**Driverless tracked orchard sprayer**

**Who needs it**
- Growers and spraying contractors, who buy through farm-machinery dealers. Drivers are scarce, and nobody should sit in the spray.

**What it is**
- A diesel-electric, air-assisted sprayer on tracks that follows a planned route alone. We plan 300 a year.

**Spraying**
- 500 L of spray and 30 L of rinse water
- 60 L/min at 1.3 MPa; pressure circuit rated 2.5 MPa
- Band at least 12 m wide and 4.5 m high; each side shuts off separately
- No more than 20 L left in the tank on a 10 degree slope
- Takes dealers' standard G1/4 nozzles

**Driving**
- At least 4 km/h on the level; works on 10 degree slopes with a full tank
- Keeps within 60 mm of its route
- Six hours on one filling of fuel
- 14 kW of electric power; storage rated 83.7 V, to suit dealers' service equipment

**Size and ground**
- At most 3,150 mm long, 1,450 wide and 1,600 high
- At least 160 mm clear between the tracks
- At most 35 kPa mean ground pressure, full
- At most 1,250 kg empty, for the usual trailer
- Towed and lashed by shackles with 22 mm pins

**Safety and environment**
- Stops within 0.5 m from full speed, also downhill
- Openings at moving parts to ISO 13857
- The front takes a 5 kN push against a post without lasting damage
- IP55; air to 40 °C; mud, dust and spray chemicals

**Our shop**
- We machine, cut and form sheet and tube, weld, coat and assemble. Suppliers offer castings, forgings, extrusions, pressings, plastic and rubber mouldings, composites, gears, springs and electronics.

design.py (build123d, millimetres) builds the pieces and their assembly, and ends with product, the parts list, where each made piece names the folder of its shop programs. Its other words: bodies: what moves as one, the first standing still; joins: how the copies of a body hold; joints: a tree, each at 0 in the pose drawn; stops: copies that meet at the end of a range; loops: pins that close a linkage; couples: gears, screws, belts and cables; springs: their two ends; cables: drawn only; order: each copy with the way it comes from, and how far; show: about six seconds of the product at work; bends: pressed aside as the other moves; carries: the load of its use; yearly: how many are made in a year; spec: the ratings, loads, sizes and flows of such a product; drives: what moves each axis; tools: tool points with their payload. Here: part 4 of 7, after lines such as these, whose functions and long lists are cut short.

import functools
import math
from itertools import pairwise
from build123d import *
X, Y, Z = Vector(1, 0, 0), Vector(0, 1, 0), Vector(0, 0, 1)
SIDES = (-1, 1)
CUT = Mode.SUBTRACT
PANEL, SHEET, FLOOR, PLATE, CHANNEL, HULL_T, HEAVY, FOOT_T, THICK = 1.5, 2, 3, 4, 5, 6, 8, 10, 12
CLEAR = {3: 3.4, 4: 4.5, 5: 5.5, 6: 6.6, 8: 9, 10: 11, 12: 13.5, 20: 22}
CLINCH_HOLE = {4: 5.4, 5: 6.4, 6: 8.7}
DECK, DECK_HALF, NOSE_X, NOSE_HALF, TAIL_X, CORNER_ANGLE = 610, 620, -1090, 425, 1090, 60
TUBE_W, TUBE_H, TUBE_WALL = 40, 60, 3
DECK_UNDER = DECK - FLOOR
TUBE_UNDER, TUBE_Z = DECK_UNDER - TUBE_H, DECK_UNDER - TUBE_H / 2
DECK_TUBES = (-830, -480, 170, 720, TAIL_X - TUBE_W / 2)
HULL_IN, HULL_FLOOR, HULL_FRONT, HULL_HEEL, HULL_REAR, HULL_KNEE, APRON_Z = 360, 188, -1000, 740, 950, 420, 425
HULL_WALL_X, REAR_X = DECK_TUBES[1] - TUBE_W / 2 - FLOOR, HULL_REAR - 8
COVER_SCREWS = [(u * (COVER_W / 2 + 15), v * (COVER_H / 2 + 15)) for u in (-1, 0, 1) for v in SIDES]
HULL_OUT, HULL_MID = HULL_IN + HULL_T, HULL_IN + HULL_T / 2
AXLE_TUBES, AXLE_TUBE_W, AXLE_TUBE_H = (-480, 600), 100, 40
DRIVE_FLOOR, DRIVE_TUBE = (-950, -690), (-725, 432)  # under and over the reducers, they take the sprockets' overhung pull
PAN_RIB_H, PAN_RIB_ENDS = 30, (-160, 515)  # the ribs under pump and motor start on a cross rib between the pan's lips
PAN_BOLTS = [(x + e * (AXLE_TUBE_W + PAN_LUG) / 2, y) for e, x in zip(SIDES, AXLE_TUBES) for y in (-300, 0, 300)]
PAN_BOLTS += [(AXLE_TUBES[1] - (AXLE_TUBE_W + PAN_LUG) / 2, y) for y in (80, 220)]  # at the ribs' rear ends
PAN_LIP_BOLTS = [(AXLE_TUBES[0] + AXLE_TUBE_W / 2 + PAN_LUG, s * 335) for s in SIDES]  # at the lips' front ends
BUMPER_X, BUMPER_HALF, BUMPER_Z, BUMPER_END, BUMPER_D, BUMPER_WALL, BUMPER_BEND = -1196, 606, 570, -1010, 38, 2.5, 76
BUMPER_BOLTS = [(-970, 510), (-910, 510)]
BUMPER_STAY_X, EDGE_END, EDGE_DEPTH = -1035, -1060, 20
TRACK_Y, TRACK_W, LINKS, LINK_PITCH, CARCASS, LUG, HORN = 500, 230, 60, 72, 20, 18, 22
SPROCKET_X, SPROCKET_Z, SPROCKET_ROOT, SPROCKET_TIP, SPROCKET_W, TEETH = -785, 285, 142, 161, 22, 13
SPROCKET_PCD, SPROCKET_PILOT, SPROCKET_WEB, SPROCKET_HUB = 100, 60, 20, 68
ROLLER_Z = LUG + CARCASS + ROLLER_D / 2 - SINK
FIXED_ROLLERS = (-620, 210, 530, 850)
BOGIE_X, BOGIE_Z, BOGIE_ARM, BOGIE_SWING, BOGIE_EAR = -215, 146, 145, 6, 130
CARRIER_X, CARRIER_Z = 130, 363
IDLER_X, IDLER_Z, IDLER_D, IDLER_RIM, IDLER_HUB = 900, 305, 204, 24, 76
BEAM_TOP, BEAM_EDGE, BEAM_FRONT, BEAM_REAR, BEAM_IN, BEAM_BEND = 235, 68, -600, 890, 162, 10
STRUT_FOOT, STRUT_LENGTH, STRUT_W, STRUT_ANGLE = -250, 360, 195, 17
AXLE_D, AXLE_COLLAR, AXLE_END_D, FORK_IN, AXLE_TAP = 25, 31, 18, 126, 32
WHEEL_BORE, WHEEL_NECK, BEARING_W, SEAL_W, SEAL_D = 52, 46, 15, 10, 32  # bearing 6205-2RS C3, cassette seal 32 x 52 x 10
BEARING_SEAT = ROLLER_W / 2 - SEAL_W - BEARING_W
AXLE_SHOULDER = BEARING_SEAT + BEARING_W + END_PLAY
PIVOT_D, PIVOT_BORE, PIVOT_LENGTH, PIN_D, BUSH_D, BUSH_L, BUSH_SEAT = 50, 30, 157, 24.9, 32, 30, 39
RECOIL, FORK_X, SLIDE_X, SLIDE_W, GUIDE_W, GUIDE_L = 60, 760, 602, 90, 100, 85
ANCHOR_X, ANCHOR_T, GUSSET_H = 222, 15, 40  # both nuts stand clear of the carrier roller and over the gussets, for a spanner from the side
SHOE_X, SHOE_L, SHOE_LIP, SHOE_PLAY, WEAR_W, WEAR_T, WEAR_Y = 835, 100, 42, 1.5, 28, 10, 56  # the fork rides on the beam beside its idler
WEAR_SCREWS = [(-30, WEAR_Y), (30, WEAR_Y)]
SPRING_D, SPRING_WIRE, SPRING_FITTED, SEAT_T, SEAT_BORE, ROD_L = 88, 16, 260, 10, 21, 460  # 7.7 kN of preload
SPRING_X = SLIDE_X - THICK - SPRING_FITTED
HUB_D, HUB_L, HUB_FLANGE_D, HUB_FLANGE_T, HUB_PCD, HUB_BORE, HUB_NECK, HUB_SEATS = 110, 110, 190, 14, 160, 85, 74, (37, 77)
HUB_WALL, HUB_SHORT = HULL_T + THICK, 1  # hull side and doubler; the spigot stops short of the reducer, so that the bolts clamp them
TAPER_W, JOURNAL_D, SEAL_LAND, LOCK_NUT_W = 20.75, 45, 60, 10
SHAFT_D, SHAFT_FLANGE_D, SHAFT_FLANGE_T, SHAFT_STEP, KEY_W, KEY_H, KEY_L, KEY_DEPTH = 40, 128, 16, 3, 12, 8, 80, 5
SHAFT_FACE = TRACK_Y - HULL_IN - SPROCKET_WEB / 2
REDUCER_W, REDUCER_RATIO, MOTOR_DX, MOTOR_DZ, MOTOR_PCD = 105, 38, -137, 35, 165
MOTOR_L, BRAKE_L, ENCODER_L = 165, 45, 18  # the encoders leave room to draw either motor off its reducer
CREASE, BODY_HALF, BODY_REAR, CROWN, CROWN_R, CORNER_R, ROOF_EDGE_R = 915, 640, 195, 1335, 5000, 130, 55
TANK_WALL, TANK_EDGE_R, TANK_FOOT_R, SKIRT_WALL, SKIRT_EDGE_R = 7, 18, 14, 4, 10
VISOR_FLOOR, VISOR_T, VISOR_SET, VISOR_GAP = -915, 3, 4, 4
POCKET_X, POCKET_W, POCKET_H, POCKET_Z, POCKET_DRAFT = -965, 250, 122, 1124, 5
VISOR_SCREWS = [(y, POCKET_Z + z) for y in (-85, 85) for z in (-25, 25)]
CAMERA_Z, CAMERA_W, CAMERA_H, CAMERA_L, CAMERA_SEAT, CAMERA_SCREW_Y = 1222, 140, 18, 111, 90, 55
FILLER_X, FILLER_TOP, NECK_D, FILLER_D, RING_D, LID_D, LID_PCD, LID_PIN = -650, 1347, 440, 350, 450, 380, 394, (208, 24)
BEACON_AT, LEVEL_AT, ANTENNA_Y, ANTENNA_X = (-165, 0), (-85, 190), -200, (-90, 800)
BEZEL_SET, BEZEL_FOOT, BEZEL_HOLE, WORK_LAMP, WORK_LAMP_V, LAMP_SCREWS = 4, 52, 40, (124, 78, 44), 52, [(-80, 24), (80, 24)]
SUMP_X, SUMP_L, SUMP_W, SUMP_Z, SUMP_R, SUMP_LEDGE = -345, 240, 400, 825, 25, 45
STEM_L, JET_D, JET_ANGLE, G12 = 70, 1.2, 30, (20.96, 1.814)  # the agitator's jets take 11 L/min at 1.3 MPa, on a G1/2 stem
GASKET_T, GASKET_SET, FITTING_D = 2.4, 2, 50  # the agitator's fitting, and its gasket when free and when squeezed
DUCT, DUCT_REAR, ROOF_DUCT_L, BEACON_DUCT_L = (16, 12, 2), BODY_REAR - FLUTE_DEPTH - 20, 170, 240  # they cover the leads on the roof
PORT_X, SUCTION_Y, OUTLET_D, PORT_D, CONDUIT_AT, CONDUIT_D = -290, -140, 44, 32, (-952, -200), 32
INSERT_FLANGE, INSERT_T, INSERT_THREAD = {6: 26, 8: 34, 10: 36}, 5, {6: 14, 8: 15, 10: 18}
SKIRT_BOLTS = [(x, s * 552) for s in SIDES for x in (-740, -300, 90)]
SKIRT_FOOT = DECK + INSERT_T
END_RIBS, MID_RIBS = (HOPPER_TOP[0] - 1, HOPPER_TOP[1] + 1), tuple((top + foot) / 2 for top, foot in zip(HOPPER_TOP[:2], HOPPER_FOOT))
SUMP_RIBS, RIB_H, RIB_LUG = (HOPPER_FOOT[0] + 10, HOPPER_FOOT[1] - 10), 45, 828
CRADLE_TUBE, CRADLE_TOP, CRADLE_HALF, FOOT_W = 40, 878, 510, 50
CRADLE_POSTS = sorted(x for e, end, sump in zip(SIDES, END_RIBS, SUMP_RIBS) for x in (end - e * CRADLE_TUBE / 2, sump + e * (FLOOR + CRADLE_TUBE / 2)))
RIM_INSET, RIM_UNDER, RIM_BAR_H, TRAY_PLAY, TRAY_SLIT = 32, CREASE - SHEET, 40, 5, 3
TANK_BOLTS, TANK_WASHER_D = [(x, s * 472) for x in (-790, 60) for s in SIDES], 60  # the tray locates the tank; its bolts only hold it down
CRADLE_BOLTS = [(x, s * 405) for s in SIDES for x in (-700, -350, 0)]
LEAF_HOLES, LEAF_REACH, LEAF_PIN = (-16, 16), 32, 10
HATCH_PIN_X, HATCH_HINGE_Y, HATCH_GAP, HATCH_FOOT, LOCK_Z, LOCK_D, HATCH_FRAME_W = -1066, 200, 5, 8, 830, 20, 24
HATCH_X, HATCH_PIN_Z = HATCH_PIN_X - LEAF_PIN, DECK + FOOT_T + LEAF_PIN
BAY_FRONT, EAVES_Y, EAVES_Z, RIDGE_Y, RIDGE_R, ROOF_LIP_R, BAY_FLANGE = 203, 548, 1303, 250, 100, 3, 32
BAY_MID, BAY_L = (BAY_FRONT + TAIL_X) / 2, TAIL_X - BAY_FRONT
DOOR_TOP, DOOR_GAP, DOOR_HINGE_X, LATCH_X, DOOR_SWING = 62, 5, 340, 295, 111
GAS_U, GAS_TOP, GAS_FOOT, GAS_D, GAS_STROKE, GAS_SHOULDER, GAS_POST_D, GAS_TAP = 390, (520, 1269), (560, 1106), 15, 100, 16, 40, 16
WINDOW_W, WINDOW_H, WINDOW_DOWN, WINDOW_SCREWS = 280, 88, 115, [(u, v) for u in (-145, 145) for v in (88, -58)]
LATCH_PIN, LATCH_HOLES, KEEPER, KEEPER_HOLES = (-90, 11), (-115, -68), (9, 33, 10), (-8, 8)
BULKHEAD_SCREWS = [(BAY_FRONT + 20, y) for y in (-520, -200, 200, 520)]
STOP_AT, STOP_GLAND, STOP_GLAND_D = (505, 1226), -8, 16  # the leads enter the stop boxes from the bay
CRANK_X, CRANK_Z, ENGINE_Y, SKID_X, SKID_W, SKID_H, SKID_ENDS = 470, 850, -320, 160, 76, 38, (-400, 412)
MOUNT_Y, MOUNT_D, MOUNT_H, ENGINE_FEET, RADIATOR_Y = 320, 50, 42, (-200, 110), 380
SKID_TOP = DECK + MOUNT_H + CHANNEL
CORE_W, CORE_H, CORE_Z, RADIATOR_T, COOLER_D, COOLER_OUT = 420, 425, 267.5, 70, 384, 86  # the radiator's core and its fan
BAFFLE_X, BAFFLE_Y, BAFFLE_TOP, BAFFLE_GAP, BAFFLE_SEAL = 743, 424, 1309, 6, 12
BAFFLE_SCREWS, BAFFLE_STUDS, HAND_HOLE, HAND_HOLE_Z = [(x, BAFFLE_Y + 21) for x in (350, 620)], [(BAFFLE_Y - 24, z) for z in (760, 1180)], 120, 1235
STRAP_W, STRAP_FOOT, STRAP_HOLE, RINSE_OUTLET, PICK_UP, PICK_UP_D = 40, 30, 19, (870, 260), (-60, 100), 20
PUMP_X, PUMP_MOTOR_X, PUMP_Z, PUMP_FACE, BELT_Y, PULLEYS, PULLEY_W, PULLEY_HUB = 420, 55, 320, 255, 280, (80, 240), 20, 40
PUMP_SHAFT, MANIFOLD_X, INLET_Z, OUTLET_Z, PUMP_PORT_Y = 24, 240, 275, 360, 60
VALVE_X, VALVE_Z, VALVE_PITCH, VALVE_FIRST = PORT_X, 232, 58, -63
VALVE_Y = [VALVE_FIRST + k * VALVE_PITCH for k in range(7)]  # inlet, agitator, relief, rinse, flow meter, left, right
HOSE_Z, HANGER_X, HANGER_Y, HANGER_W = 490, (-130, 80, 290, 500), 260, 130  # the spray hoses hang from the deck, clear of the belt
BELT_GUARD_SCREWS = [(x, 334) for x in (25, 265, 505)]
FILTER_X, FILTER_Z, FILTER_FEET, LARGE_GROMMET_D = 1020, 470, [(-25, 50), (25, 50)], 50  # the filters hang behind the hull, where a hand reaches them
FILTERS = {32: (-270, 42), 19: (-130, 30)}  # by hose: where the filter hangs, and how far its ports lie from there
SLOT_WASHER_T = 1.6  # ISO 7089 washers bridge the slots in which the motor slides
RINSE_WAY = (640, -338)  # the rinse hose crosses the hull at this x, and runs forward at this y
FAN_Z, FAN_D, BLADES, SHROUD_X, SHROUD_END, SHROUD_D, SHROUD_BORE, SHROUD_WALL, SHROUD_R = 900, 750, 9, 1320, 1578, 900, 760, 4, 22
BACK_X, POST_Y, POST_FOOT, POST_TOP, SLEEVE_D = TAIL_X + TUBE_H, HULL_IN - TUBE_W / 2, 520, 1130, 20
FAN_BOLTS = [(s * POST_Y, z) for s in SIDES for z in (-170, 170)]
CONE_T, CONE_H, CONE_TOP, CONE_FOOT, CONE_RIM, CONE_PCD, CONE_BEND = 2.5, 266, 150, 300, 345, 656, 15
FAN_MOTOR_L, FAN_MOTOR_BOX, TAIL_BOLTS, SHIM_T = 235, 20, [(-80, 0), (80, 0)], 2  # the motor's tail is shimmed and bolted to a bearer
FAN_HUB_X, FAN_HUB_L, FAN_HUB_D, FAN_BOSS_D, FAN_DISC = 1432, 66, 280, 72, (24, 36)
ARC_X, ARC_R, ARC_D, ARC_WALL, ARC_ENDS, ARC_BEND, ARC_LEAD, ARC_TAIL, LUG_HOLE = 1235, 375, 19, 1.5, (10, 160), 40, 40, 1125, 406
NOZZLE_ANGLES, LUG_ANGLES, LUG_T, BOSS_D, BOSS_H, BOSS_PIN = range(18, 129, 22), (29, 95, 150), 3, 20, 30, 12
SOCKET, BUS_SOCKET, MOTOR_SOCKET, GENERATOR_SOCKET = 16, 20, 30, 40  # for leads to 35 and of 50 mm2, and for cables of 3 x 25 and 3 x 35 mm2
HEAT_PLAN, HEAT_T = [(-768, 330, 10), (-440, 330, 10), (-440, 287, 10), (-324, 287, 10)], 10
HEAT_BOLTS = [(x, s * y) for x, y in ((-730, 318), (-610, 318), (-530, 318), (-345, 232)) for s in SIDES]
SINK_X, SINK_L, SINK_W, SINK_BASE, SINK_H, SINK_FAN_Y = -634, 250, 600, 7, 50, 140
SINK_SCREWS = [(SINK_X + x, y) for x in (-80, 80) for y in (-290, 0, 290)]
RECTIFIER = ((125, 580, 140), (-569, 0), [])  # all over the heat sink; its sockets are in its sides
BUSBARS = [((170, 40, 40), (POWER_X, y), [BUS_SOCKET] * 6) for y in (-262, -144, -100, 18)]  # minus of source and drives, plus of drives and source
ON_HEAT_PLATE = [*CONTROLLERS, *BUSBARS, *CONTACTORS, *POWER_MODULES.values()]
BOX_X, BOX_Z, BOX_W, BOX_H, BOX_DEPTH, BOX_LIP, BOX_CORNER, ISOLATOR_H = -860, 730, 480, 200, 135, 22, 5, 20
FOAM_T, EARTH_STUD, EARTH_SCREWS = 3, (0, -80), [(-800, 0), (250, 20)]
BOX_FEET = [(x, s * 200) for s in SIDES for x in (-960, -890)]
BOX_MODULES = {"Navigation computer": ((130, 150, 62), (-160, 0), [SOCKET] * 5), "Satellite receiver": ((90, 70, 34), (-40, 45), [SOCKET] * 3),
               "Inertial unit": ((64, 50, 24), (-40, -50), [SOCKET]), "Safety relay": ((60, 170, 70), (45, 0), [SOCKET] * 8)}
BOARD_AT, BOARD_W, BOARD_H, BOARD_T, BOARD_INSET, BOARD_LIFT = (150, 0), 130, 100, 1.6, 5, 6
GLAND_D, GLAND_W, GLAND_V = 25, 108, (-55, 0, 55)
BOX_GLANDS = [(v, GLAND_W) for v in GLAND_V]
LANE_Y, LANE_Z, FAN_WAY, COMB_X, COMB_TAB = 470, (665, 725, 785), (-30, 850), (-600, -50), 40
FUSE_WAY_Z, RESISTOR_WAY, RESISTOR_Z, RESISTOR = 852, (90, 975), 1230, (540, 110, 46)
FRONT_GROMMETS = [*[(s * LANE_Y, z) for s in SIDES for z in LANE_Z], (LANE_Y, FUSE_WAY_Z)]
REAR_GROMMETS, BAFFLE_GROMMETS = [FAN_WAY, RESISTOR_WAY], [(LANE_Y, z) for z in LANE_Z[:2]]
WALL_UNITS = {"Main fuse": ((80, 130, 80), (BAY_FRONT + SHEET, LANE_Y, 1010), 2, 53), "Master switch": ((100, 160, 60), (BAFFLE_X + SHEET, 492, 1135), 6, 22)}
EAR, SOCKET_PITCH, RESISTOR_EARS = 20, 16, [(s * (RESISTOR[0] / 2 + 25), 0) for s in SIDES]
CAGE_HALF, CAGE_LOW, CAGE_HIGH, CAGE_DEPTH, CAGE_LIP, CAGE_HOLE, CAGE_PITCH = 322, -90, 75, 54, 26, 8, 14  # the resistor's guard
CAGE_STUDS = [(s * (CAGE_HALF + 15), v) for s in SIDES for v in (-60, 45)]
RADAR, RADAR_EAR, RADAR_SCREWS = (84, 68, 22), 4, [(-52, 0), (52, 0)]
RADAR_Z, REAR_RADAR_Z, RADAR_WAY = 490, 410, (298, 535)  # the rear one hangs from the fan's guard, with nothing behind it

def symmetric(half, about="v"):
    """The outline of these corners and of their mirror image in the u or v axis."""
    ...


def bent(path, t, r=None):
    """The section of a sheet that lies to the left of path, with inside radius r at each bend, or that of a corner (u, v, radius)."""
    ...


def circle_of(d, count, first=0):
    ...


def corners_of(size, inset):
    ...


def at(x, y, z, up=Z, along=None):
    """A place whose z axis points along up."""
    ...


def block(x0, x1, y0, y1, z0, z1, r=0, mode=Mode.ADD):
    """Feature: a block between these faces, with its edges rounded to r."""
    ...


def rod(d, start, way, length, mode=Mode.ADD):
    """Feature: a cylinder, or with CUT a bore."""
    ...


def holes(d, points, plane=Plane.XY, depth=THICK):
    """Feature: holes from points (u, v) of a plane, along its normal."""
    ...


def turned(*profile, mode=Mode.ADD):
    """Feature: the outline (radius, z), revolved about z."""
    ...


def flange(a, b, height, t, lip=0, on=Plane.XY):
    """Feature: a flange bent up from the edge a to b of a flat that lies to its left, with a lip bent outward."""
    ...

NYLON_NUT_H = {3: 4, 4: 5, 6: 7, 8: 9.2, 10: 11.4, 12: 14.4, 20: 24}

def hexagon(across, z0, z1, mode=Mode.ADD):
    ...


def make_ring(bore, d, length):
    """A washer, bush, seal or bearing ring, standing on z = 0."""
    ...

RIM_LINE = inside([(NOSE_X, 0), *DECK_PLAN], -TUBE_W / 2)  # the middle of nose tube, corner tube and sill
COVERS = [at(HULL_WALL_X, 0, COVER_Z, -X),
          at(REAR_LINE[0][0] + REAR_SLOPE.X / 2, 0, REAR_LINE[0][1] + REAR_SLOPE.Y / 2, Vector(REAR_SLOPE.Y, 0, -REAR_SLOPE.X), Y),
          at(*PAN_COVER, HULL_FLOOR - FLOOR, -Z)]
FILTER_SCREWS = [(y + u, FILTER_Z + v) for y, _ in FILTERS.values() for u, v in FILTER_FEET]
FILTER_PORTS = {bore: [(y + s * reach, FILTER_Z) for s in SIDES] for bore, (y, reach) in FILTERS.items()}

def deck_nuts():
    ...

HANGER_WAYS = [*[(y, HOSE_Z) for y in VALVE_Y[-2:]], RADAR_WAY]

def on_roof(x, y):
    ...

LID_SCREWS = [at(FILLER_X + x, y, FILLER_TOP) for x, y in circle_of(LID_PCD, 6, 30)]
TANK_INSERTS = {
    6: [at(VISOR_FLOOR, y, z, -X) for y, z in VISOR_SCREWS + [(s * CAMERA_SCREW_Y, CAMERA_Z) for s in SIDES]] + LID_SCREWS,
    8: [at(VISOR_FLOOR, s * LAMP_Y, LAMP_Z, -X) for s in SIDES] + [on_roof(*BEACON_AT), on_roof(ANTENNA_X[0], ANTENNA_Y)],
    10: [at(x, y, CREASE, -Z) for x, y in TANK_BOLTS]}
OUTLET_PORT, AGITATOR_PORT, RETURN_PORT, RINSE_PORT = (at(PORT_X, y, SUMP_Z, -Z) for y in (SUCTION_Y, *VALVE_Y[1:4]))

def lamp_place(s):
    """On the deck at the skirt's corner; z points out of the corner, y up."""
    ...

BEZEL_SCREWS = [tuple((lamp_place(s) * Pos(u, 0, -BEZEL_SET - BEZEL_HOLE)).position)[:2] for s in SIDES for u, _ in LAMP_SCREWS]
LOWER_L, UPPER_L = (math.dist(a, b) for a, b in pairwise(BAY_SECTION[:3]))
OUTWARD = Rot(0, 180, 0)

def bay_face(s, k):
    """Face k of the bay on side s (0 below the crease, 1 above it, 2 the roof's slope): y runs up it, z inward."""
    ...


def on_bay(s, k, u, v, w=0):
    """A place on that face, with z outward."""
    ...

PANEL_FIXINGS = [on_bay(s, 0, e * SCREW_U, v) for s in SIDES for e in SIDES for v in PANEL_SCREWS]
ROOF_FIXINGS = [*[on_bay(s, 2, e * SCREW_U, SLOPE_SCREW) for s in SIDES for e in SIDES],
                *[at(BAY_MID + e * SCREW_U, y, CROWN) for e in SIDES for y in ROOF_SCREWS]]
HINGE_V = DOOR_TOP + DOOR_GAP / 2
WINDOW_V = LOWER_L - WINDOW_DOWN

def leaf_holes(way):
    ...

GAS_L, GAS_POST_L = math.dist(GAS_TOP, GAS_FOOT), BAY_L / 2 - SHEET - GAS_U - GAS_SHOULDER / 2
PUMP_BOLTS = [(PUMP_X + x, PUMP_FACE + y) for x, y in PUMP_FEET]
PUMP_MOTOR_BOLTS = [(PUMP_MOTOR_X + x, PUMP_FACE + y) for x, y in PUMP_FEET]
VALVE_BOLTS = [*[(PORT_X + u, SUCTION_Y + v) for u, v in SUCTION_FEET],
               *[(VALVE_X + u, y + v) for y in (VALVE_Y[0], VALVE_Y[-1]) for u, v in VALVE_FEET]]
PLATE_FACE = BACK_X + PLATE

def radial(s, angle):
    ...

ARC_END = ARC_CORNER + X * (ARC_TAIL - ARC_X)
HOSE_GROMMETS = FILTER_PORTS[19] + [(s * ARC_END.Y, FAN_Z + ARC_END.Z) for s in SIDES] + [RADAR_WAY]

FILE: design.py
def make_arc_lug():
    with BuildPart() as lug:
        extrude(Plane.XZ * bent([(ARC_R - LUG_T / 2, ARC_X - ARC_D / 2 - PLATE_FACE), (ARC_R - LUG_T / 2, 0), (LUG_HOLE + 14, 0)], LUG_T, 4), 12, both=True)
        holes(CLEAR[6], [(LUG_HOLE, 0)])
    return lug.part


def hose_paths():
    under, port, arc_z, tail = SUMP_Z - 20, VALVE_Z + 48, FAN_Z + ARC_END.Z, FILTER_X - 43
    (raw, sieved), (fine, pumped) = FILTER_PORTS.values()
    return {
        "Tank hose": (32, [(PORT_X, SUCTION_Y, under), (PORT_X, SUCTION_Y, INLET_Z + 53)]),
        "Filter hose": (32, [(PORT_X + 53, SUCTION_Y, INLET_Z), (110, SUCTION_Y, INLET_Z), (280, *raw), (tail, *raw)]),
        "Suction hose": (32, [(tail, *sieved), (560, *sieved), (MANIFOLD_X, -140, INLET_Z), (MANIFOLD_X, PUMP_PORT_Y - 8, INLET_Z)]),
        "Pressure hose": (19, [(MANIFOLD_X, PUMP_PORT_Y - 8, OUTLET_Z), (MANIFOLD_X, pumped[0], OUTLET_Z), (480, *pumped), (tail, *pumped)]),
        "Valve hose": (19, [(tail, *fine), (330, *fine), (150, VALVE_Y[0], FILTER_Z), (-175, VALVE_Y[0], VALVE_Z), (VALVE_X + 43, VALVE_Y[0], VALVE_Z)]),
        "Rinse feed hose": (19, [(*RINSE_OUTLET, DECK - 20), (*RINSE_OUTLET, 400), (RINSE_WAY[0], RINSE_OUTLET[1], 400),
                                 (*RINSE_WAY, INLET_Z), (PORT_X, RINSE_WAY[1], INLET_Z), (PORT_X, SUCTION_Y - 53, INLET_Z)]),
        **{name: (19, [(VALVE_X, y, port), (PORT_X, y, under)]) for name, y in zip(("Agitator hose", "Return hose", "Rinse head hose"), VALVE_Y[1:])},
        **{name: (19, [(VALVE_X, y, port), (VALVE_X, y, HOSE_Z), (600, y, HOSE_Z), (860, s * ARC_END.Y, arc_z), (ARC_TAIL - 8, s * ARC_END.Y, arc_z)])
           for name, y, s in zip(("Left spray hose", "Right spray hose"), VALVE_Y[-2:], SIDES)}}


# ---------------------------------------------------------------- Electrics

MODULE_FOOT = 5


def foot_holes(size):
    if min(size[:2]) >= 100:
        return corners_of(size, 7)
    return [(e * (size[0] / 2 - 7), 0) if size[0] > size[1] else (0, e * (size[1] / 2 - 7)) for e in SIDES]


def module_holes(modules):
    return [(x + u, y + v) for size, (x, y), _ in modules for u, v in foot_holes(size)]


def terminals(size, sockets):
    """The tops of a module's sockets, in a row along its length with even gaps."""
    gap = (max(size[:2]) - 28 - sum(sockets)) / (len(sockets) - 1) if len(sockets) > 1 else 0
    row = [sum(sockets[:k]) + (d - sum(sockets)) / 2 + gap * (k - (len(sockets) - 1) / 2) for k, d in enumerate(sockets)]
    return [(u, 0, size[2] + 8) if size[0] > size[1] else (0, u, size[2] + 8) for u in row]


def make_module(entry, screw):
    """A sealed electrical unit on its foot plate. Its terminals are keyed sockets that no finger enters."""
    size, _, sockets = entry
    half_x, half_y = size[0] / 2 - 14 * (size[0] > size[1]), size[1] / 2 - 14 * (size[0] <= size[1])
    with BuildPart() as module:
        block(-size[0] / 2, size[0] / 2, -size[1] / 2, size[1] / 2, 0, MODULE_FOOT)
        block(-half_x, half_x, -half_y, half_y, 1, size[2], 3)
        for d, point in zip(sockets, terminals(size, sockets)):
            rod(d, point, -Z, 9)
        holes(CLEAR[screw], foot_holes(size))
    return module.part


RECTIFIER_END, RECTIFIER_SIDE, RECTIFIER_ROW = RECTIFIER[0][1] / 2 - 6, RECTIFIER[0][0] / 2 + 8, 120
RECTIFIER_SOCKETS = {"generator": (GENERATOR_SOCKET, (0, -RECTIFIER_END, LANE_Z[1] - DECK - HEAT_T), -Y),
                     "minus": (BUS_SOCKET, (RECTIFIER_SIDE, BUSBARS[0][1][1], RECTIFIER_ROW), X),
                     "plus": (BUS_SOCKET, (RECTIFIER_SIDE, BUSBARS[3][1][1], RECTIFIER_ROW), X),
                     "chopper": (SOCKET, (RECTIFIER_SIDE, 115, RECTIFIER_ROW), X), "signal": (SOCKET, (-RECTIFIER_SIDE, -160, RECTIFIER_ROW), -X)}


def make_rectifier():
    with BuildPart() as rectifier:
        add(make_module(RECTIFIER, 5))
        for d, point, way in RECTIFIER_SOCKETS.values():
            rod(d, point, -way, 9)
    return rectifier.part


def ears(name):
    return [(0, e * (WALL_UNITS[name][0][1] / 2 + EAR)) for e in SIDES]


def wall_studs(name):
    _, y, z = WALL_UNITS[name][1]
    return [(y + u, z + v) for u, v in ears(name)]


def sockets(name):
    (_, h, _), _, count, out = WALL_UNITS[name]
    return [((k - (count - 1) / 2) * SOCKET_PITCH, -h / 2 - 8, out) for k in range(count)]


def make_wall_unit(name):
    """A sealed switch that hangs by two ears, with its sockets below and its handle toward the door."""
    w, h, deep = WALL_UNITS[name][0]
    with BuildPart() as unit:
        block(-15, 15, -h / 2 - EAR - 12, h / 2 + EAR + 12, 0, MODULE_FOOT)
        block(-w / 2, w / 2, -h / 2, h / 2, 0, deep, 4)
        rod(44, (w / 2, 0, deep / 2), X, 8)
        block(w / 2, w / 2 + 24, -28, 28, deep / 2 - 6, deep / 2 + 6, 3)
        for point in sockets(name):
            rod(SOCKET_PITCH - 1, point, Y, 9)
        holes(CLEAR[6], ears(name))
    return unit.part


RESISTOR_SOCKET = (RESISTOR_WAY[0], -RESISTOR[1] / 2 - 8, RESISTOR[2] - 17)


def make_resistor():
    """It stands off the rear bulkhead, in the air that leaves the fan's cone."""
    length, w, h = RESISTOR
    with BuildPart() as resistor:
        block(-length / 2, length / 2, -w / 2, w / 2, 12, h, 3)
        for s in SIDES:
            block(s * length / 2, s * (length / 2 + 5), -30, 30, 0, h - 6)
            block(s * length / 2, s * (length / 2 + 40), -30, 30, 0, MODULE_FOOT)
        rod(20, RESISTOR_SOCKET, Y, 9)
        holes(CLEAR[6], RESISTOR_EARS)
    return resistor.part


def make_resistor_guard():
    """It keeps hands and leaves off the resistor. The cone's air enters its open foot, and leaves through its top."""
    u, top, count = CAGE_HALF - 2 * PANEL, CAGE_HIGH - 2 * PANEL, int(CAGE_HALF / CAGE_PITCH) - 1
    with BuildPart() as guard:
        block(-u, u, CAGE_LOW, top, 0, PANEL)
        flange((u - 1, top), (1 - u, top), CAGE_DEPTH - 1, PANEL)
        flange((u, CAGE_LOW), (u, top - 1), CAGE_DEPTH, PANEL, CAGE_LIP)
        flange((-u, top - 1), (-u, CAGE_LOW), CAGE_DEPTH, PANEL, CAGE_LIP)
        holes(CAGE_HOLE, [(k * CAGE_PITCH, row * CAGE_PITCH) for k in range(-count, count + 1) for row in (1, 2, 3)], Plane.XZ.offset(-CAGE_HIGH), PANEL)
        holes(CLEAR[6], CAGE_STUDS, Plane.XY.offset(CAGE_DEPTH - PANEL))
        holes(22, [(0, FAN_Z + CONE_PCD / 2 - RESISTOR_Z)])  # for the cone's top nut
    return guard.part


def make_heat_plate():
    with BuildPart() as plate:
        extrude(symmetric(HEAT_PLAN, "u"), HEAT_T)
        holes(5, module_holes(ON_HEAT_PLATE))
        holes(6, HEAT_BOLTS + SINK_SCREWS)
    return plate.part


def make_heat_sink():
    """It hangs under z = 0, with its two fans."""
    with BuildPart() as sink:
        block(SINK_X - SINK_L / 2, SINK_X + SINK_L / 2, -SINK_W / 2, SINK_W / 2, -SINK_BASE, 0)
        with Locations(*[(SINK_X, s * y, 0) for s in SIDES for y in range(15, SINK_W // 2 - 20, 10)]):
            block(-SINK_L / 2, SINK_L / 2, -1, 1, -SINK_H, -1)
        for s in SIDES:
            with Locations((SINK_X, s * SINK_FAN_Y, -SINK_H)):
                block(-60, 60, -60, 60, -38, 0)
                add(Pos(0, 0, -38) * make_ring(50, 114, 32), mode=CUT)
        holes(CLEAR[6], SINK_SCREWS, Plane.XY.offset(-SINK_BASE))
    return sink.part


BOX_PLACE = at(BOX_X, 0, BOX_Z, -X, -Y)
BOARD_HOLES = corners_of((BOARD_W, BOARD_H), BOARD_INSET)
BOX_LID_SCREWS = [(s * (BOX_W / 2 + 13), v) for s in SIDES for v in (-70, 70)]
BOX_CORNERS = corners_of((BOX_W, BOX_H), BOX_CORNER / 2)


def make_control_box():
    u, v = BOX_W / 2 - 2 * SHEET, BOX_H / 2 - 2 * SHEET
    with BuildPart() as box:
        block(-u, u, -v, v, 0, SHEET)
        with Locations(*BOX_CORNERS):
            Box(BOX_CORNER, BOX_CORNER, 2 * SHEET, mode=CUT)
        for s in SIDES:
            flange((-s * (u - 1), -s * v), (s * (u - 1), -s * v), BOX_DEPTH, SHEET)
            flange((s * u, -s * (v - 1)), (s * u, s * (v - 1)), BOX_DEPTH, SHEET, BOX_LIP)
            holes(GLAND_D, BOX_GLANDS, Plane.YZ.offset(s * (BOX_W / 2 - 1) - 2), 4)
        holes(4, module_holes(BOX_MODULES.values()), depth=SHEET)  # clinch studs leave the wall tight
        holes(3, [(BOARD_AT[0] + x, BOARD_AT[1] + y) for x, y in BOARD_HOLES], depth=SHEET)
        holes(6, [EARTH_STUD], depth=SHEET)
        holes(CLINCH_HOLE[4], BOX_LID_SCREWS, Plane.XY.offset(BOX_DEPTH - SHEET))
        holes(CLEAR[6], [(y, BOX_X - x) for x, y in BOX_FEET], Plane.XZ.offset(BOX_H / 2 - SHEET), SHEET)
    return box.part


def make_box_corner():  # it is welded to both walls and the back, and shuts the corner
    with BuildPart() as corner:
        block(-BOX_CORNER / 2, BOX_CORNER / 2, -BOX_CORNER / 2, BOX_CORNER / 2, 0, BOX_DEPTH)
    return corner.part


def make_box_gasket():  # spacers let the lid squeeze it by a third
    with BuildPart() as gasket:
        with BuildSketch():
            RectangleRounded(BOX_W + 2 * BOX_LIP, BOX_H + 4, 4)
            RectangleRounded(BOX_W - 16, BOX_H - 16, 4, mode=CUT)
        extrude(amount=FOAM_T)
        holes(9.5, BOX_LID_SCREWS)
    return gasket.part


def make_box_lid():
    u, v = BOX_W / 2 + BOX_LIP, BOX_H / 2 + 3
    with BuildPart() as lid:
        block(-u, u, -v, v, 0, SHEET)
        for s in SIDES:
            flange((-s * u, -s * v), (s * u, -s * v), 14, SHEET)
        holes(CLEAR[4], BOX_LID_SCREWS)
    return lid.part


def make_board():
    with BuildPart() as board:
        with BuildSketch():
            Rectangle(BOARD_W, BOARD_H)
        extrude(amount=BOARD_T)
        holes(3.2, BOARD_HOLES)
    return board.part


def make_gland():
    with BuildPart() as gland:
        turned((0, -9), (GLAND_D / 2, -9), (GLAND_D / 2, 0), (14, 0), (14, 26, 6), (0, 26))
        hexagon(30, 0, 6)
        rod(19, (0, 0, -9), Z, 35, CUT)
    return gland.part


def make_back_nut(d):
    with BuildPart() as nut:
        hexagon(d + 6, 0, 5)
        holes(d, [(0, 0)])
    return nut.part


def make_radar():
    w, h, deep = RADAR
    with BuildPart() as radar:
        block(-60, 60, -14, 14, 0, RADAR_EAR)
        block(-w / 2, w / 2, -h / 2, h / 2, 0, deep, 4)
        holes(CLEAR[5], RADAR_SCREWS)
    return radar.part


# ---------------------------------------------------------------- Where each copy stands. Of like copies the left side's come first


def across(y, t=0, x=0, z=0):
    """For a piece drawn in the side view, t thick about y."""
    return at(x, y + t / 2, z, -Y, X)


def on_drive(s, out, x=SPROCKET_X, z=SPROCKET_Z):
    return at(x, s * (HULL_IN + out), z, Y * s, X)


def on_motor(s, out):
    return on_drive(s, out - REDUCER_W, SPROCKET_X + MOTOR_DX, SPROCKET_Z + MOTOR_DZ)


def on_tensioner(x):
    return [at(x, s * TRACK_Y, IDLER_Z, X) for s in SIDES]


def on_fan(x):
    return at(x, 0, FAN_Z, X)


def on_pump(x, out=0):
    return at(x, PUMP_FACE + out, PUMP_Z, Y, X)


def on_deck(points, above=0):
    return [at(x, y, DECK + above) for x, y in points]


def from_below(points, z):
    return [at(x, y, z, -Z) for x, y in points]


def pattern(places, points, z=0):
    return [place * Pos(u, v, z) for place in places for u, v in points]


def rim_tube(s, k):
    (x0, y0), (x1, y1) = RIM_LINE[k:k + 2]
    return at((x0 + x1) / 2, s * (y0 + y1) / 2, TUBE_Z, Z * s, Vector(x1 - x0, s * (y1 - y0)))


def drive_strut(s):
    slope, face = (way.rotate(Axis.Y, STRUT_ANGLE) for way in (-X, Z))
    return at(*(Vector(STRUT_FOOT, s * HULL_OUT, BEAM_TOP) + face * HEAVY * (s > 0)), face * -s, slope)


# The wheels of one side: x, z, and the width between the cheeks that hold its axle
WHEELS = [*[(x, ROLLER_Z, BEAM_IN) for x in FIXED_ROLLERS], *[(BOGIE_X + e * BOGIE_ARM, ROLLER_Z, FORK_IN) for e in SIDES],
          (CARRIER_X, CARRIER_Z, FORK_IN), (IDLER_X, IDLER_Z, FORK_IN)]
PIVOT = (BOGIE_X, BOGIE_Z, BEAM_IN)


def on_wheels(wheels):
    return [across(s * TRACK_Y, 0, x, z) for s in SIDES for x, z, _ in wheels]


def wheel_ends(wheels, out=None):
    """Both ends of each wheel, so far from its middle; or outside its cheeks."""
    return [at(x, s * TRACK_Y + e * (out or width / 2 + (CHANNEL if width == BEAM_IN else HEAVY)), z, Y * e)
            for s in SIDES for x, z, width in wheels for e in SIDES]


def cheeks(x, z):
    return [across(s * TRACK_Y + e * (FORK_IN + HEAVY) / 2, HEAVY, x, z) for s in SIDES for e in SIDES]


def both(place, *sizes):
    return [place(s, *sizes) for s in SIDES]


def inner(k, points):
    """Screws that go out through face k of the bay."""
    return pattern([face.location for face in both(bay_face, k)], points, PANEL)


HERE, ENGINE, CRANK = [Location()], [at(CRANK_X, ENGINE_Y, CRANK_Z)], [at(CRANK_X, ENGINE_Y, CRANK_Z, Y, X)]
SKIDS = [CRANK_X + a * SKID_X for a in SIDES]
SHOES = [at(SHOE_X, s * TRACK_Y, BEAM_TOP + WEAR_T, Z, X * e) for s in SIDES for e in SIDES]
DOOR_PINS = [on_bay(s, 2, e * DOOR_HINGE_X, HINGE_V, LEAF_PIN) for s in SIDES for e in SIDES]
LATCHES = [on_bay(s, 0, e * LATCH_X, LOWER_L) for s in SIDES for e in SIDES]
LOCK = at(HATCH_X - SHEET, 0, LOCK_Z, -X, -Y)
STOPS = [at(BAY_FRONT, s * STOP_AT[0], STOP_AT[1], -X, Y * s) for s in SIDES]
GLANDS = [BOX_PLACE * at(-s * BOX_W / 2, v, w, X * -s) for s in SIDES for v, w in BOX_GLANDS]
BOARD = BOX_PLACE * Pos(*BOARD_AT, SHEET + BOARD_LIFT)
BOSSES = [at(*(Vector(ARC_X, 0, FAN_Z) + radial(s, a) * (ARC_R + ARC_D / 2)), radial(s, a), -X) for s in SIDES for a in NOZZLE_ANGLES]
LUGS = [at(PLATE_FACE, 0, FAN_Z, X, radial(s, a)) for s in SIDES for a in LUG_ANGLES]
BLADE_X, PULLEY_OUT = FAN_HUB_X + FAN_DISC[1], BELT_Y - PUMP_FACE
VALVES = [at(VALVE_X, y, VALVE_Z) for y in VALVE_Y]
RADARS = [at(HULL_FRONT, 0, RADAR_Z, -X), at(SHROUD_END - RADAR_EAR, 0, REAR_RADAR_Z, X)]
BUMPER_ENDS = [at(BUMPER_STAY_X, s * (BUMPER_HALF + BUMPER_D / 2), BUMPER_Z, Y * s) for s in SIDES]
HATCH_PINS = [at(HATCH_PIN_X, s * HATCH_HINGE_Y, HATCH_PIN_Z, Z, -Y) for s in SIDES]
GAS_ENDS = [(s, e) for s in SIDES for e in SIDES]
COMBS = [at(x, s * LANE_Y, DECK, Z, X * s) for s in SIDES for x in COMB_X]
COOLER = [at(CRANK_X, RADIATOR_Y - COOLER_OUT, SKID_TOP + CORE_Z, -Y)]
RESISTOR_PLACE = at(TAIL_X, 0, RESISTOR_Z, X)
WALL_FIXINGS = [*[at(BAY_FRONT + SHEET, y, z, X) for y, z in BAFFLE_STUDS],
                *[at(*place, X) * Pos(*ear) for name, (_, place, _, _) in WALL_UNITS.items() for ear in ears(name)], *pattern([RESISTOR_PLACE], RESISTOR_EARS)]


def gas_pins(pivot, out):
    """On a pivot of each gas spring, so far toward its bulkhead; z points into the bay."""
    return [at(BAY_MID + e * (GAS_U + out), s * pivot[0], pivot[1], X * -e) for s, e in GAS_ENDS]


def gas_halves(pivot, other):
    return [at(BAY_MID + e * GAS_U, s * pivot[0], pivot[1], Vector(0, s * (other[0] - pivot[0]), other[1] - pivot[1]), X) for s, e in GAS_ENDS]


def on_wall(x, points, way=X):
    return [at(x, y, z, way) for y, z in points]


def ribs(faces):
    return [at(x + e * FLOOR / 2, 0, 0, X) for e, x in zip(SIDES, faces)]


def duct(length, y):
    return on_roof(DUCT_REAR - length / 2, y) * Pos(0, 0, DUCT[1] / 2)


def on_bosses(places, out=0):
    """On the faces of welded bosses, or so far out from them."""
    return [place * Pos(0, 0, INSERT_T + out) for place in places]


def behind(places, t):
    """For nuts on the far side of a sheet."""
    return [place * Pos(0, 0, -t) * OUTWARD for place in places]


PLACES = {
    "Hull side": [across(s * HULL_MID, HULL_T) for s in SIDES],
    "Hub doubler": [across(s * (HULL_OUT + THICK / 2), THICK) for s in SIDES],
    "Hull plug": both(on_drive, HULL_T, CARRIER_X, CARRIER_Z),
    "Hull front": [at(HULL_FRONT, 0, 0, X)],
    "Hull wall": [at(HULL_WALL_X, 0, 0, X)],
    "Hull rear": HERE,
    "Radar nut": behind(pattern(RADARS[:1], RADAR_SCREWS), FLOOR) + pattern(RADARS[1:], RADAR_SCREWS, RADAR_EAR + FLOOR),
    "Wall nut": behind(pattern(COVERS[:1], COVER_SCREWS), FLOOR),
    "Rear nut": behind(pattern(COVERS[1:2], COVER_SCREWS) + on_wall(REAR_X, FILTER_SCREWS), FLOOR),
    "Service cover": COVERS,
    "Cover screw": pattern(COVERS, COVER_SCREWS, SHEET),
    "Pan lug": [at(x, y, HULL_FLOOR, Z, Y) for x, y in PAN_LIP_BOLTS] + [at(x, y, HULL_FLOOR) for x, y in PAN_BOLTS],
    "Axle tube": [at(x, 0, HULL_FLOOR + AXLE_TUBE_H / 2, Z, Y) for x in AXLE_TUBES],
    "Drive tube": [at(DRIVE_TUBE[0], 0, DRIVE_TUBE[1], Z, Y)],
    "Drive floor": [at(0, 0, HULL_FLOOR - HULL_T)],
    "Deck tube": [at(x, 0, TUBE_Z, Z, Y) for x in DECK_TUBES],
    "Sill": both(rim_tube, 2),
    "Corner tube": both(rim_tube, 1),
    "Nose tube": [at(RIM_LINE[0][0], 0, TUBE_Z, Z, Y)],
    "Fan post": [at(TAIL_X + TUBE_H / 2, s * POST_Y, (POST_TOP + POST_FOOT) / 2, X, Z) for s in SIDES],
    "Post sleeve": pattern([on_fan(TAIL_X)], FAN_BOLTS),
    "Motor bearer": [on_fan(TAIL_X + TUBE_H / 2)],
    "Bearer sleeve": pattern([on_fan(TAIL_X)], TAIL_BOLTS),
    "Deck": [at(0, 0, DECK_UNDER)],
    "Deck nut": from_below(deck_nuts(), DECK_UNDER),
    "Cable comb": COMBS,
    "Hose hanger": [at(x, 0, 0, X) for x in HANGER_X],
    "Hanger grommet": [place for x in HANGER_X for place in on_wall(x + FLOOR, HANGER_WAYS)],
    "Left track beam": [at(0, -TRACK_Y, 0)],
    "Right track beam": [at(0, TRACK_Y, 0)],
    "Beam rib": [at(x + e * (AXLE_TUBE_W / 2 - PLATE), s * TRACK_Y, BEAM_TOP - CHANNEL, X) for s in SIDES for x in AXLE_TUBES for e in SIDES],
    "Drive strut": both(drive_strut),
    "Carrier plate": cheeks(CARRIER_X, CARRIER_Z),
    "Anchor plate": on_tensioner(ANCHOR_X),
    "Guide": [at(FORK_X - RECOIL - GUIDE_L / 2, s * TRACK_Y, IDLER_Z) for s in SIDES],
    "Guide foot": [at(FORK_X - RECOIL - GUIDE_L / 2, s * TRACK_Y, (IDLER_Z - GUIDE_W / 2 + BEAM_TOP) / 2) for s in SIDES],
    "Bumper": [at(0, 0, BUMPER_Z)],
    "Tube plug": [at(BUMPER_END, s * BUMPER_HALF, BUMPER_Z, X) for s in SIDES],
    "Bumper plate": [at(0, 0, BUMPER_Z - PLATE / 2)],
    "Bumper arm": [across(s * (HULL_OUT + HEAVY / 2), HEAVY) for s in SIDES],
    "Safety edge": [at(0, 0, BUMPER_Z)],
    "Bumper stay": [at(0, 0, BUMPER_Z, Z * s) for s in SIDES],
    "Stay bolt": BUMPER_ENDS,
    "Stay nut": behind(BUMPER_ENDS, BUMPER_D + CHANNEL),
    "Bumper bolt": [on_drive(s, HULL_T + HEAVY, x, z) for s in SIDES for x, z in BUMPER_BOLTS],
    "Bumper nut": [on_drive(s, 0, x, z) * OUTWARD for s in SIDES for x, z in BUMPER_BOLTS],

    "Track": [across(s * TRACK_Y) for s in SIDES],
    "Roller": on_wheels(WHEELS[:7]),
    "Idler": on_wheels(WHEELS[7:]),
    "Long axle": on_wheels(WHEELS[:4]),
    "Short axle": on_wheels(WHEELS[4:]),
    "Wheel bearing inner ring": wheel_ends(WHEELS, BEARING_SEAT),
    "Wheel bearing outer ring": wheel_ends(WHEELS, BEARING_SEAT),
    "Wheel seal": wheel_ends(WHEELS, BEARING_SEAT + BEARING_W),
    "Long sleeve": wheel_ends(WHEELS[:4], AXLE_SHOULDER),
    "Short sleeve": wheel_ends(WHEELS[4:], AXLE_SHOULDER),
    "Axle bolt": wheel_ends(WHEELS),
    "Rocker": cheeks(BOGIE_X, BOGIE_Z),
    "Pivot tube": on_wheels([PIVOT]),
    "Pivot bush": wheel_ends([PIVOT], PIVOT_LENGTH / 2 - BUSH_SEAT),
    "Pivot seal": wheel_ends([PIVOT], PIVOT_LENGTH / 2 - BUSH_SEAT + BUSH_L),
    "Thrust washer": wheel_ends([PIVOT], PIVOT_LENGTH / 2),
    "Grease nipple": [at(BOGIE_X, s * TRACK_Y, BOGIE_Z + PIVOT_D / 2) for s in SIDES],
    "Pivot pin": on_wheels([PIVOT]),
    "Pivot bolt": wheel_ends([PIVOT]),
    "Slide": [at((SLIDE_X + FORK_X) / 2, s * TRACK_Y, IDLER_Z) for s in SIDES],
    "Slide end": on_tensioner(SLIDE_X - THICK),
    "Fork base": on_tensioner(FORK_X),
    "Fork arm": cheeks(IDLER_X, IDLER_Z),
    "Fork shoe": SHOES,
    "Wear plate": SHOES,
    "Wear plate screw": pattern(SHOES, WEAR_SCREWS, HULL_T),
    "Recoil spring": on_tensioner(SPRING_X),
    "Spring seat": on_tensioner(SPRING_X - SEAT_T),
    "Tension rod": on_tensioner(SLIDE_X + NYLON_NUT_H[20] + 4),
    "Stop nut": on_tensioner(SLIDE_X),
    "Preload nut": [place * OUTWARD for place in on_tensioner(SPRING_X - SEAT_T)],
    "Tension nut": on_tensioner(ANCHOR_X + ANCHOR_T),
    "Counter nut": [place * OUTWARD for place in on_tensioner(ANCHOR_X)],

    "Sprocket": [across(s * TRACK_Y, 0, SPROCKET_X, SPROCKET_Z) for s in SIDES],
    "Sprocket bolt": pattern(both(on_drive, SHAFT_FACE + SPROCKET_WEB), circle_of(SPROCKET_PCD, 6)),
    "Sprocket shaft": both(on_drive, 0),
    "Drive key": [place * at(SHAFT_D / 2 - KEY_DEPTH, 0, 0, X, Z) for place in both(on_drive, -REDUCER_W / 2)],
    "Hub housing": both(on_drive, 0),
    "Hub bolt": pattern(both(on_drive, HUB_WALL + HUB_FLANGE_T), circle_of(HUB_PCD, 6)),
    "Hub bearing cup": [place for s in SIDES for place in (on_drive(s, HUB_SEATS[0]) * OUTWARD, on_drive(s, HUB_SEATS[1]))],
    "Hub bearing cone": [place for s in SIDES for place in (on_drive(s, HUB_SEATS[0]) * OUTWARD, on_drive(s, HUB_SEATS[1]))],
    "Hub seal": both(on_drive, HUB_L - 9),
    "Hub nut": [place * OUTWARD for place in both(on_drive, HUB_SEATS[0] - TAPER_W)],
    "Reducer": [across(s * (HULL_IN - REDUCER_W / 2), 0, SPROCKET_X, SPROCKET_Z) for s in SIDES],
    "Reducer output": both(on_drive, -REDUCER_W / 2),
    "Reducer input": both(on_motor, REDUCER_W / 2),
    "Travel motor": both(on_motor, 0),
    "Travel rotor": both(on_motor, 0),
    "Travel brake": both(on_motor, -MOTOR_L),
    "Brake disc": both(on_motor, -MOTOR_L - 17.7),
    "Encoder": both(on_motor, -MOTOR_L - BRAKE_L),
    "Travel motor screw": [place * OUTWARD for place in pattern(both(on_motor, -12), circle_of(MOTOR_PCD, 4, 45))],

    "Belly pan": [at(0, 0, HULL_FLOOR - FLOOR)],
    "Pan rib": [across(PUMP_FACE - y, HULL_T, 0, HULL_FLOOR) for y in (179, 1)],
    "Pan cross rib": [at(PAN_RIB_ENDS[0] - HULL_T, 0, HULL_FLOOR, X)],
    "Pan bolt": from_below(PAN_LIP_BOLTS + PAN_BOLTS, HULL_FLOOR - FLOOR),
    "Pan nut": behind(pattern(COVERS[2:], COVER_SCREWS), FLOOR),
    "Slot washer": from_below(PUMP_MOTOR_BOLTS, HULL_FLOOR - FLOOR),
    "Pump foot bolt": from_below(PUMP_BOLTS + VALVE_BOLTS, HULL_FLOOR - FLOOR) + from_below(PUMP_MOTOR_BOLTS, HULL_FLOOR - FLOOR - SLOT_WASHER_T),
    "Pump case": [on_pump(PUMP_X)],
    "Pump manifold": [on_pump(PUMP_X)],
    "Pump crank": [on_pump(PUMP_X)],
    "Pump motor": [on_pump(PUMP_MOTOR_X)],
    "Pump rotor": [on_pump(PUMP_MOTOR_X)],
    "Motor pulley": [on_pump(PUMP_MOTOR_X, PULLEY_OUT)],
    "Pump pulley": [on_pump(PUMP_X, PULLEY_OUT)],

    "Shaft washer": [on_pump(x, PULLEY_OUT + PULLEY_HUB / 2) for x in (PUMP_MOTOR_X, PUMP_X)] + [on_fan(FAN_HUB_X + FAN_HUB_L)],
    "Shaft bolt": [on_pump(x, PULLEY_OUT + PULLEY_HUB / 2 + PLATE) for x in (PUMP_MOTOR_X, PUMP_X)] + [on_fan(FAN_HUB_X + FAN_HUB_L + PLATE)],
    "V-belt": [across(BELT_Y)],
    "Belt guard": HERE,
    "Belt guard nut": [at(x, y, HULL_FLOOR + PANEL) for x, y in BELT_GUARD_SCREWS],
    "Belt guard screw": from_below(BELT_GUARD_SCREWS, HULL_FLOOR - FLOOR),
    "Selector valve": [at(PORT_X, SUCTION_Y, INLET_Z)],
    "Suction filter": [at(FILTER_X, FILTERS[32][0], FILTER_Z)],
    "Pressure filter": [at(FILTER_X, FILTERS[19][0], FILTER_Z)],
    "Filter screw": on_wall(REAR_X + 6, FILTER_SCREWS),
    "Hose grommet": on_wall(REAR_X, HOSE_GROMMETS),
    "Large grommet": on_wall(REAR_X, FILTER_PORTS[32]) + on_deck([(PORT_X, SUCTION_Y)]),
    "Valve inlet": VALVES[:1],
    "Agitator valve": VALVES[1:2],
    "Relief valve": VALVES[2:3],
    "Spray valve": [VALVES[3], *VALVES[5:]],
    "Flow meter": VALVES[4:5],
    "Valve end": [VALVES[-1] * Pos(0, VALVE_PITCH / 2, 0)],
    **{name: HERE for name in hose_paths()},

    "Tank": HERE,
    "Small insert": TANK_INSERTS[6],
    "Insert": TANK_INSERTS[8] + from_below(SKIRT_BOLTS, SKIRT_FOOT),
    "Large insert": TANK_INSERTS[10],
    "Tank outlet": [OUTLET_PORT],
    "Tank return": [RETURN_PORT],
    "Agitator": [AGITATOR_PORT],
    "Agitator gasket": [AGITATOR_PORT * Pos(0, 0, -TANK_WALL - GASKET_T)],
    "Agitator nut": [AGITATOR_PORT],
    "Agitator head": [AGITATOR_PORT * Pos(0, 0, -STEM_L) * OUTWARD],
    "Rinse head": [RINSE_PORT],
    "Level sensor": [on_roof(*LEVEL_AT)],
    "Roof duct": [duct(ROOF_DUCT_L, y) for y in (ANTENNA_Y, LEVEL_AT[1])],
    "Beacon duct": [duct(BEACON_DUCT_L, BEACON_AT[1])],
    "Cable tube": [at(*CONDUIT_AT, CREASE - 10)],
    "Strainer": [at(FILLER_X, 0, FILLER_TOP)],
    "Lid ring": [at(FILLER_X, 0, FILLER_TOP)],
    "Lid": [at(FILLER_X, 0, FILLER_TOP)],
    "Lid screw": pattern(LID_SCREWS, [(0, 0)], 10),
    "Beacon": on_bosses(TANK_INSERTS[8][2:3]),
    "Antenna": on_bosses(TANK_INSERTS[8][3:]) + [at(ANTENNA_X[1], ANTENNA_Y, CROWN)],
    "Antenna nut": [at(ANTENNA_X[1], ANTENNA_Y, CROWN - PANEL, -Z)],
    "Visor": HERE,
    "Visor spacer": on_bosses(TANK_INSERTS[6][:4]),
    "Visor screw": [at(POCKET_X - VISOR_T - 5, y, z, -X) for y, z in VISOR_SCREWS],
    "Lidar": [at(POCKET_X - VISOR_T, 0, POCKET_Z, -X)],
    "Camera": on_bosses([at(VISOR_FLOOR, 0, CAMERA_Z, -X)]),
    "Camera screw": on_bosses(TANK_INSERTS[6][4:6], CAMERA_SEAT),
    "Headlamp": on_bosses(TANK_INSERTS[8][:2]),
    "Skirt": HERE,
    "Skirt strip": HERE,
    "Skirt bolt": from_below(SKIRT_BOLTS, DECK_UNDER),
    "Cradle foot": [at(0, 0, DECK + FOOT_T, -Z), at(0, 0, DECK)],
    "Cradle post": [at(x, s * HULL_MID, (CRADLE_TOP + DECK + FOOT_T) / 2, X, Z) for s in SIDES for x in CRADLE_POSTS],
    "End rib": ribs(END_RIBS),
    "Middle rib": ribs(MID_RIBS),
    "Sump rib": ribs(SUMP_RIBS),
    "Nose arm": [at(0, s * HULL_MID, 0, -Y) for s in SIDES],
    "Rim bar": [at(0, 0, RIM_UNDER - RIM_BAR_H / 2, Z * s) for s in SIDES],
    "Tank rim": HERE,
    "Tank tray": HERE,
    "Tank pad": from_below(TANK_BOLTS, RIM_UNDER),
    "Tank washer": on_bosses(TANK_INSERTS[10]),
    "Tank bolt": on_bosses(TANK_INSERTS[10], FLOOR),
    "Cradle bolt": from_below(CRADLE_BOLTS, DECK_UNDER),

    "Hatch": [at(HATCH_X - SHEET, 0, 0, X)],
    "Hatch frame": [at(HATCH_X, 0, 0, X)],
    "Hinge block": HATCH_PINS,
    "Fixed leaf": DOOR_PINS + HATCH_PINS,
    "Moving leaf": [*[pin * Rot(0, 0, 180) for pin in DOOR_PINS], *[at(HATCH_PIN_X, s * HATCH_HINGE_Y, HATCH_PIN_Z, X, Y) for s in SIDES]],
    "Hatch screw": [at(HATCH_X - SHEET, s * HATCH_HINGE_Y + y, HATCH_PIN_Z + LEAF_REACH, -X) for s in SIDES for y in LEAF_HOLES],
    "Hatch hinge screw": from_below([(HATCH_PIN_X + LEAF_REACH, s * HATCH_HINGE_Y + y) for s in SIDES for y in LEAF_HOLES], DECK_UNDER),
    "Lock barrel": [LOCK],
    "Lock plug": [LOCK],
    "Lock cam": [LOCK],
    "Cam screw": [LOCK * Pos(0, 0, -13) * OUTWARD],
    "Lock nut": [LOCK * Pos(0, 0, -SHEET) * OUTWARD],
    "Lamp bezel": [place * Pos(0, 0, -BEZEL_SET) * OUTWARD for place in both(lamp_place)],
    "Work lamp": pattern(both(lamp_place), [(0, 0)], -BEZEL_SET - SHEET),
    "Lamp screw": pattern(both(lamp_place), LAMP_SCREWS, -BEZEL_SET),
    "Bezel nut": on_deck(BEZEL_SCREWS, SHEET),
    "Bezel screw": from_below(BEZEL_SCREWS, DECK_UNDER),
    "Radar": RADARS,
    "Radar screw": pattern(RADARS[:1], RADAR_SCREWS, RADAR_EAR) + behind(pattern(RADARS[1:], RADAR_SCREWS), 0),

    "Front bulkhead": [at(BAY_FRONT, 0, 0, X)],
    "Rear bulkhead": [at(TAIL_X, 0, 0, -X, -Y)],
    "Bulkhead screw": on_deck(BULKHEAD_SCREWS + BAFFLE_SCREWS, SHEET),
    "Clinch nut": behind(PANEL_FIXINGS + ROOF_FIXINGS, PANEL + SHEET),
    "Panel screw": PANEL_FIXINGS,
    "Roof screw": ROOF_FIXINGS,
    "Bay roof": HERE,
    "Side panel": [face.location for face in both(bay_face, 0)],
    "Door": [face.location for face in both(bay_face, 1)],
    "Door ear": [at(BAY_MID + e * (GAS_U + (GAS_SHOULDER + FLOOR) / 2), 0, 0, X * s, Y * s) for s, e in GAS_ENDS],
    "Gas spring": gas_halves(GAS_TOP, GAS_FOOT),
    "Gas rod": gas_halves(GAS_FOOT, GAS_TOP),
    "Ear screw": gas_pins(GAS_TOP, GAS_SHOULDER / 2),
    "Ear nut": behind(gas_pins(GAS_TOP, GAS_SHOULDER / 2), FLOOR),
    "Gas post": gas_pins(GAS_FOOT, GAS_SHOULDER / 2 + GAS_POST_L),
    "Post screw": gas_pins(GAS_FOOT, GAS_SHOULDER / 2),
    "Post bolt": behind(gas_pins(GAS_FOOT, GAS_SHOULDER / 2 + GAS_POST_L), SHEET),
    "Grip pocket": inner(1, [(0, 0)]),
    "Roof hinge screw": inner(2, leaf_holes(1)),
    "Door hinge screw": inner(2, leaf_holes(-1)),
    "Latch": LATCHES,
    "Latch hook": LATCHES,
    "Latch screw": inner(0, [(e * LATCH_X, LOWER_L + v) for e in SIDES for v in LATCH_HOLES]),
    "Keeper": [on_bay(s, 1, e * LATCH_X, 0) for s in SIDES for e in SIDES],
    "Keeper screw": inner(1, [(e * LATCH_X + u, (KEEPER[0] + KEEPER[1]) / 2) for e in SIDES for u in KEEPER_HOLES]),
    "Rain hood": both(on_bay, 0, 0, WINDOW_V),
    "Switch panel": both(on_bay, 0, 0, WINDOW_V, -PANEL),
    "Switch panel screw": [on_bay(s, 0, u, WINDOW_V + v, PANEL * (v > 0)) for s in SIDES for u, v in WINDOW_SCREWS],
    "Stop box": STOPS,
    "Stop button": [place * at(30, 0, 36, X) for place in STOPS],
    "Stop box screw": [at(BAY_FRONT + SHEET, s * STOP_AT[0], STOP_AT[1] + z, X) for s in SIDES for z in (-18, 18)],
    "Radio aerial": [STOPS[0] * at(-8, 32, 36, Y)],
    "Wall grommet": on_wall(BAY_FRONT + SHEET, FRONT_GROMMETS) + on_wall(TAIL_X - SHEET, REAR_GROMMETS, -X),
    "Wall stud": [place * Pos(0, 0, -SHEET) for place in WALL_FIXINGS],
    "Wall stud nut": [place * Pos(0, 0, SHEET if k < len(BAFFLE_STUDS) else MODULE_FOOT) for k, place in enumerate(WALL_FIXINGS)],
    "Radiator baffle": HERE,
    "Radiator seal": [at(CRANK_X, BAFFLE_Y, SKID_TOP + CORE_Z, -Y)],
    "Baffle grommet": on_wall(BAFFLE_X + SHEET, BAFFLE_GROMMETS),
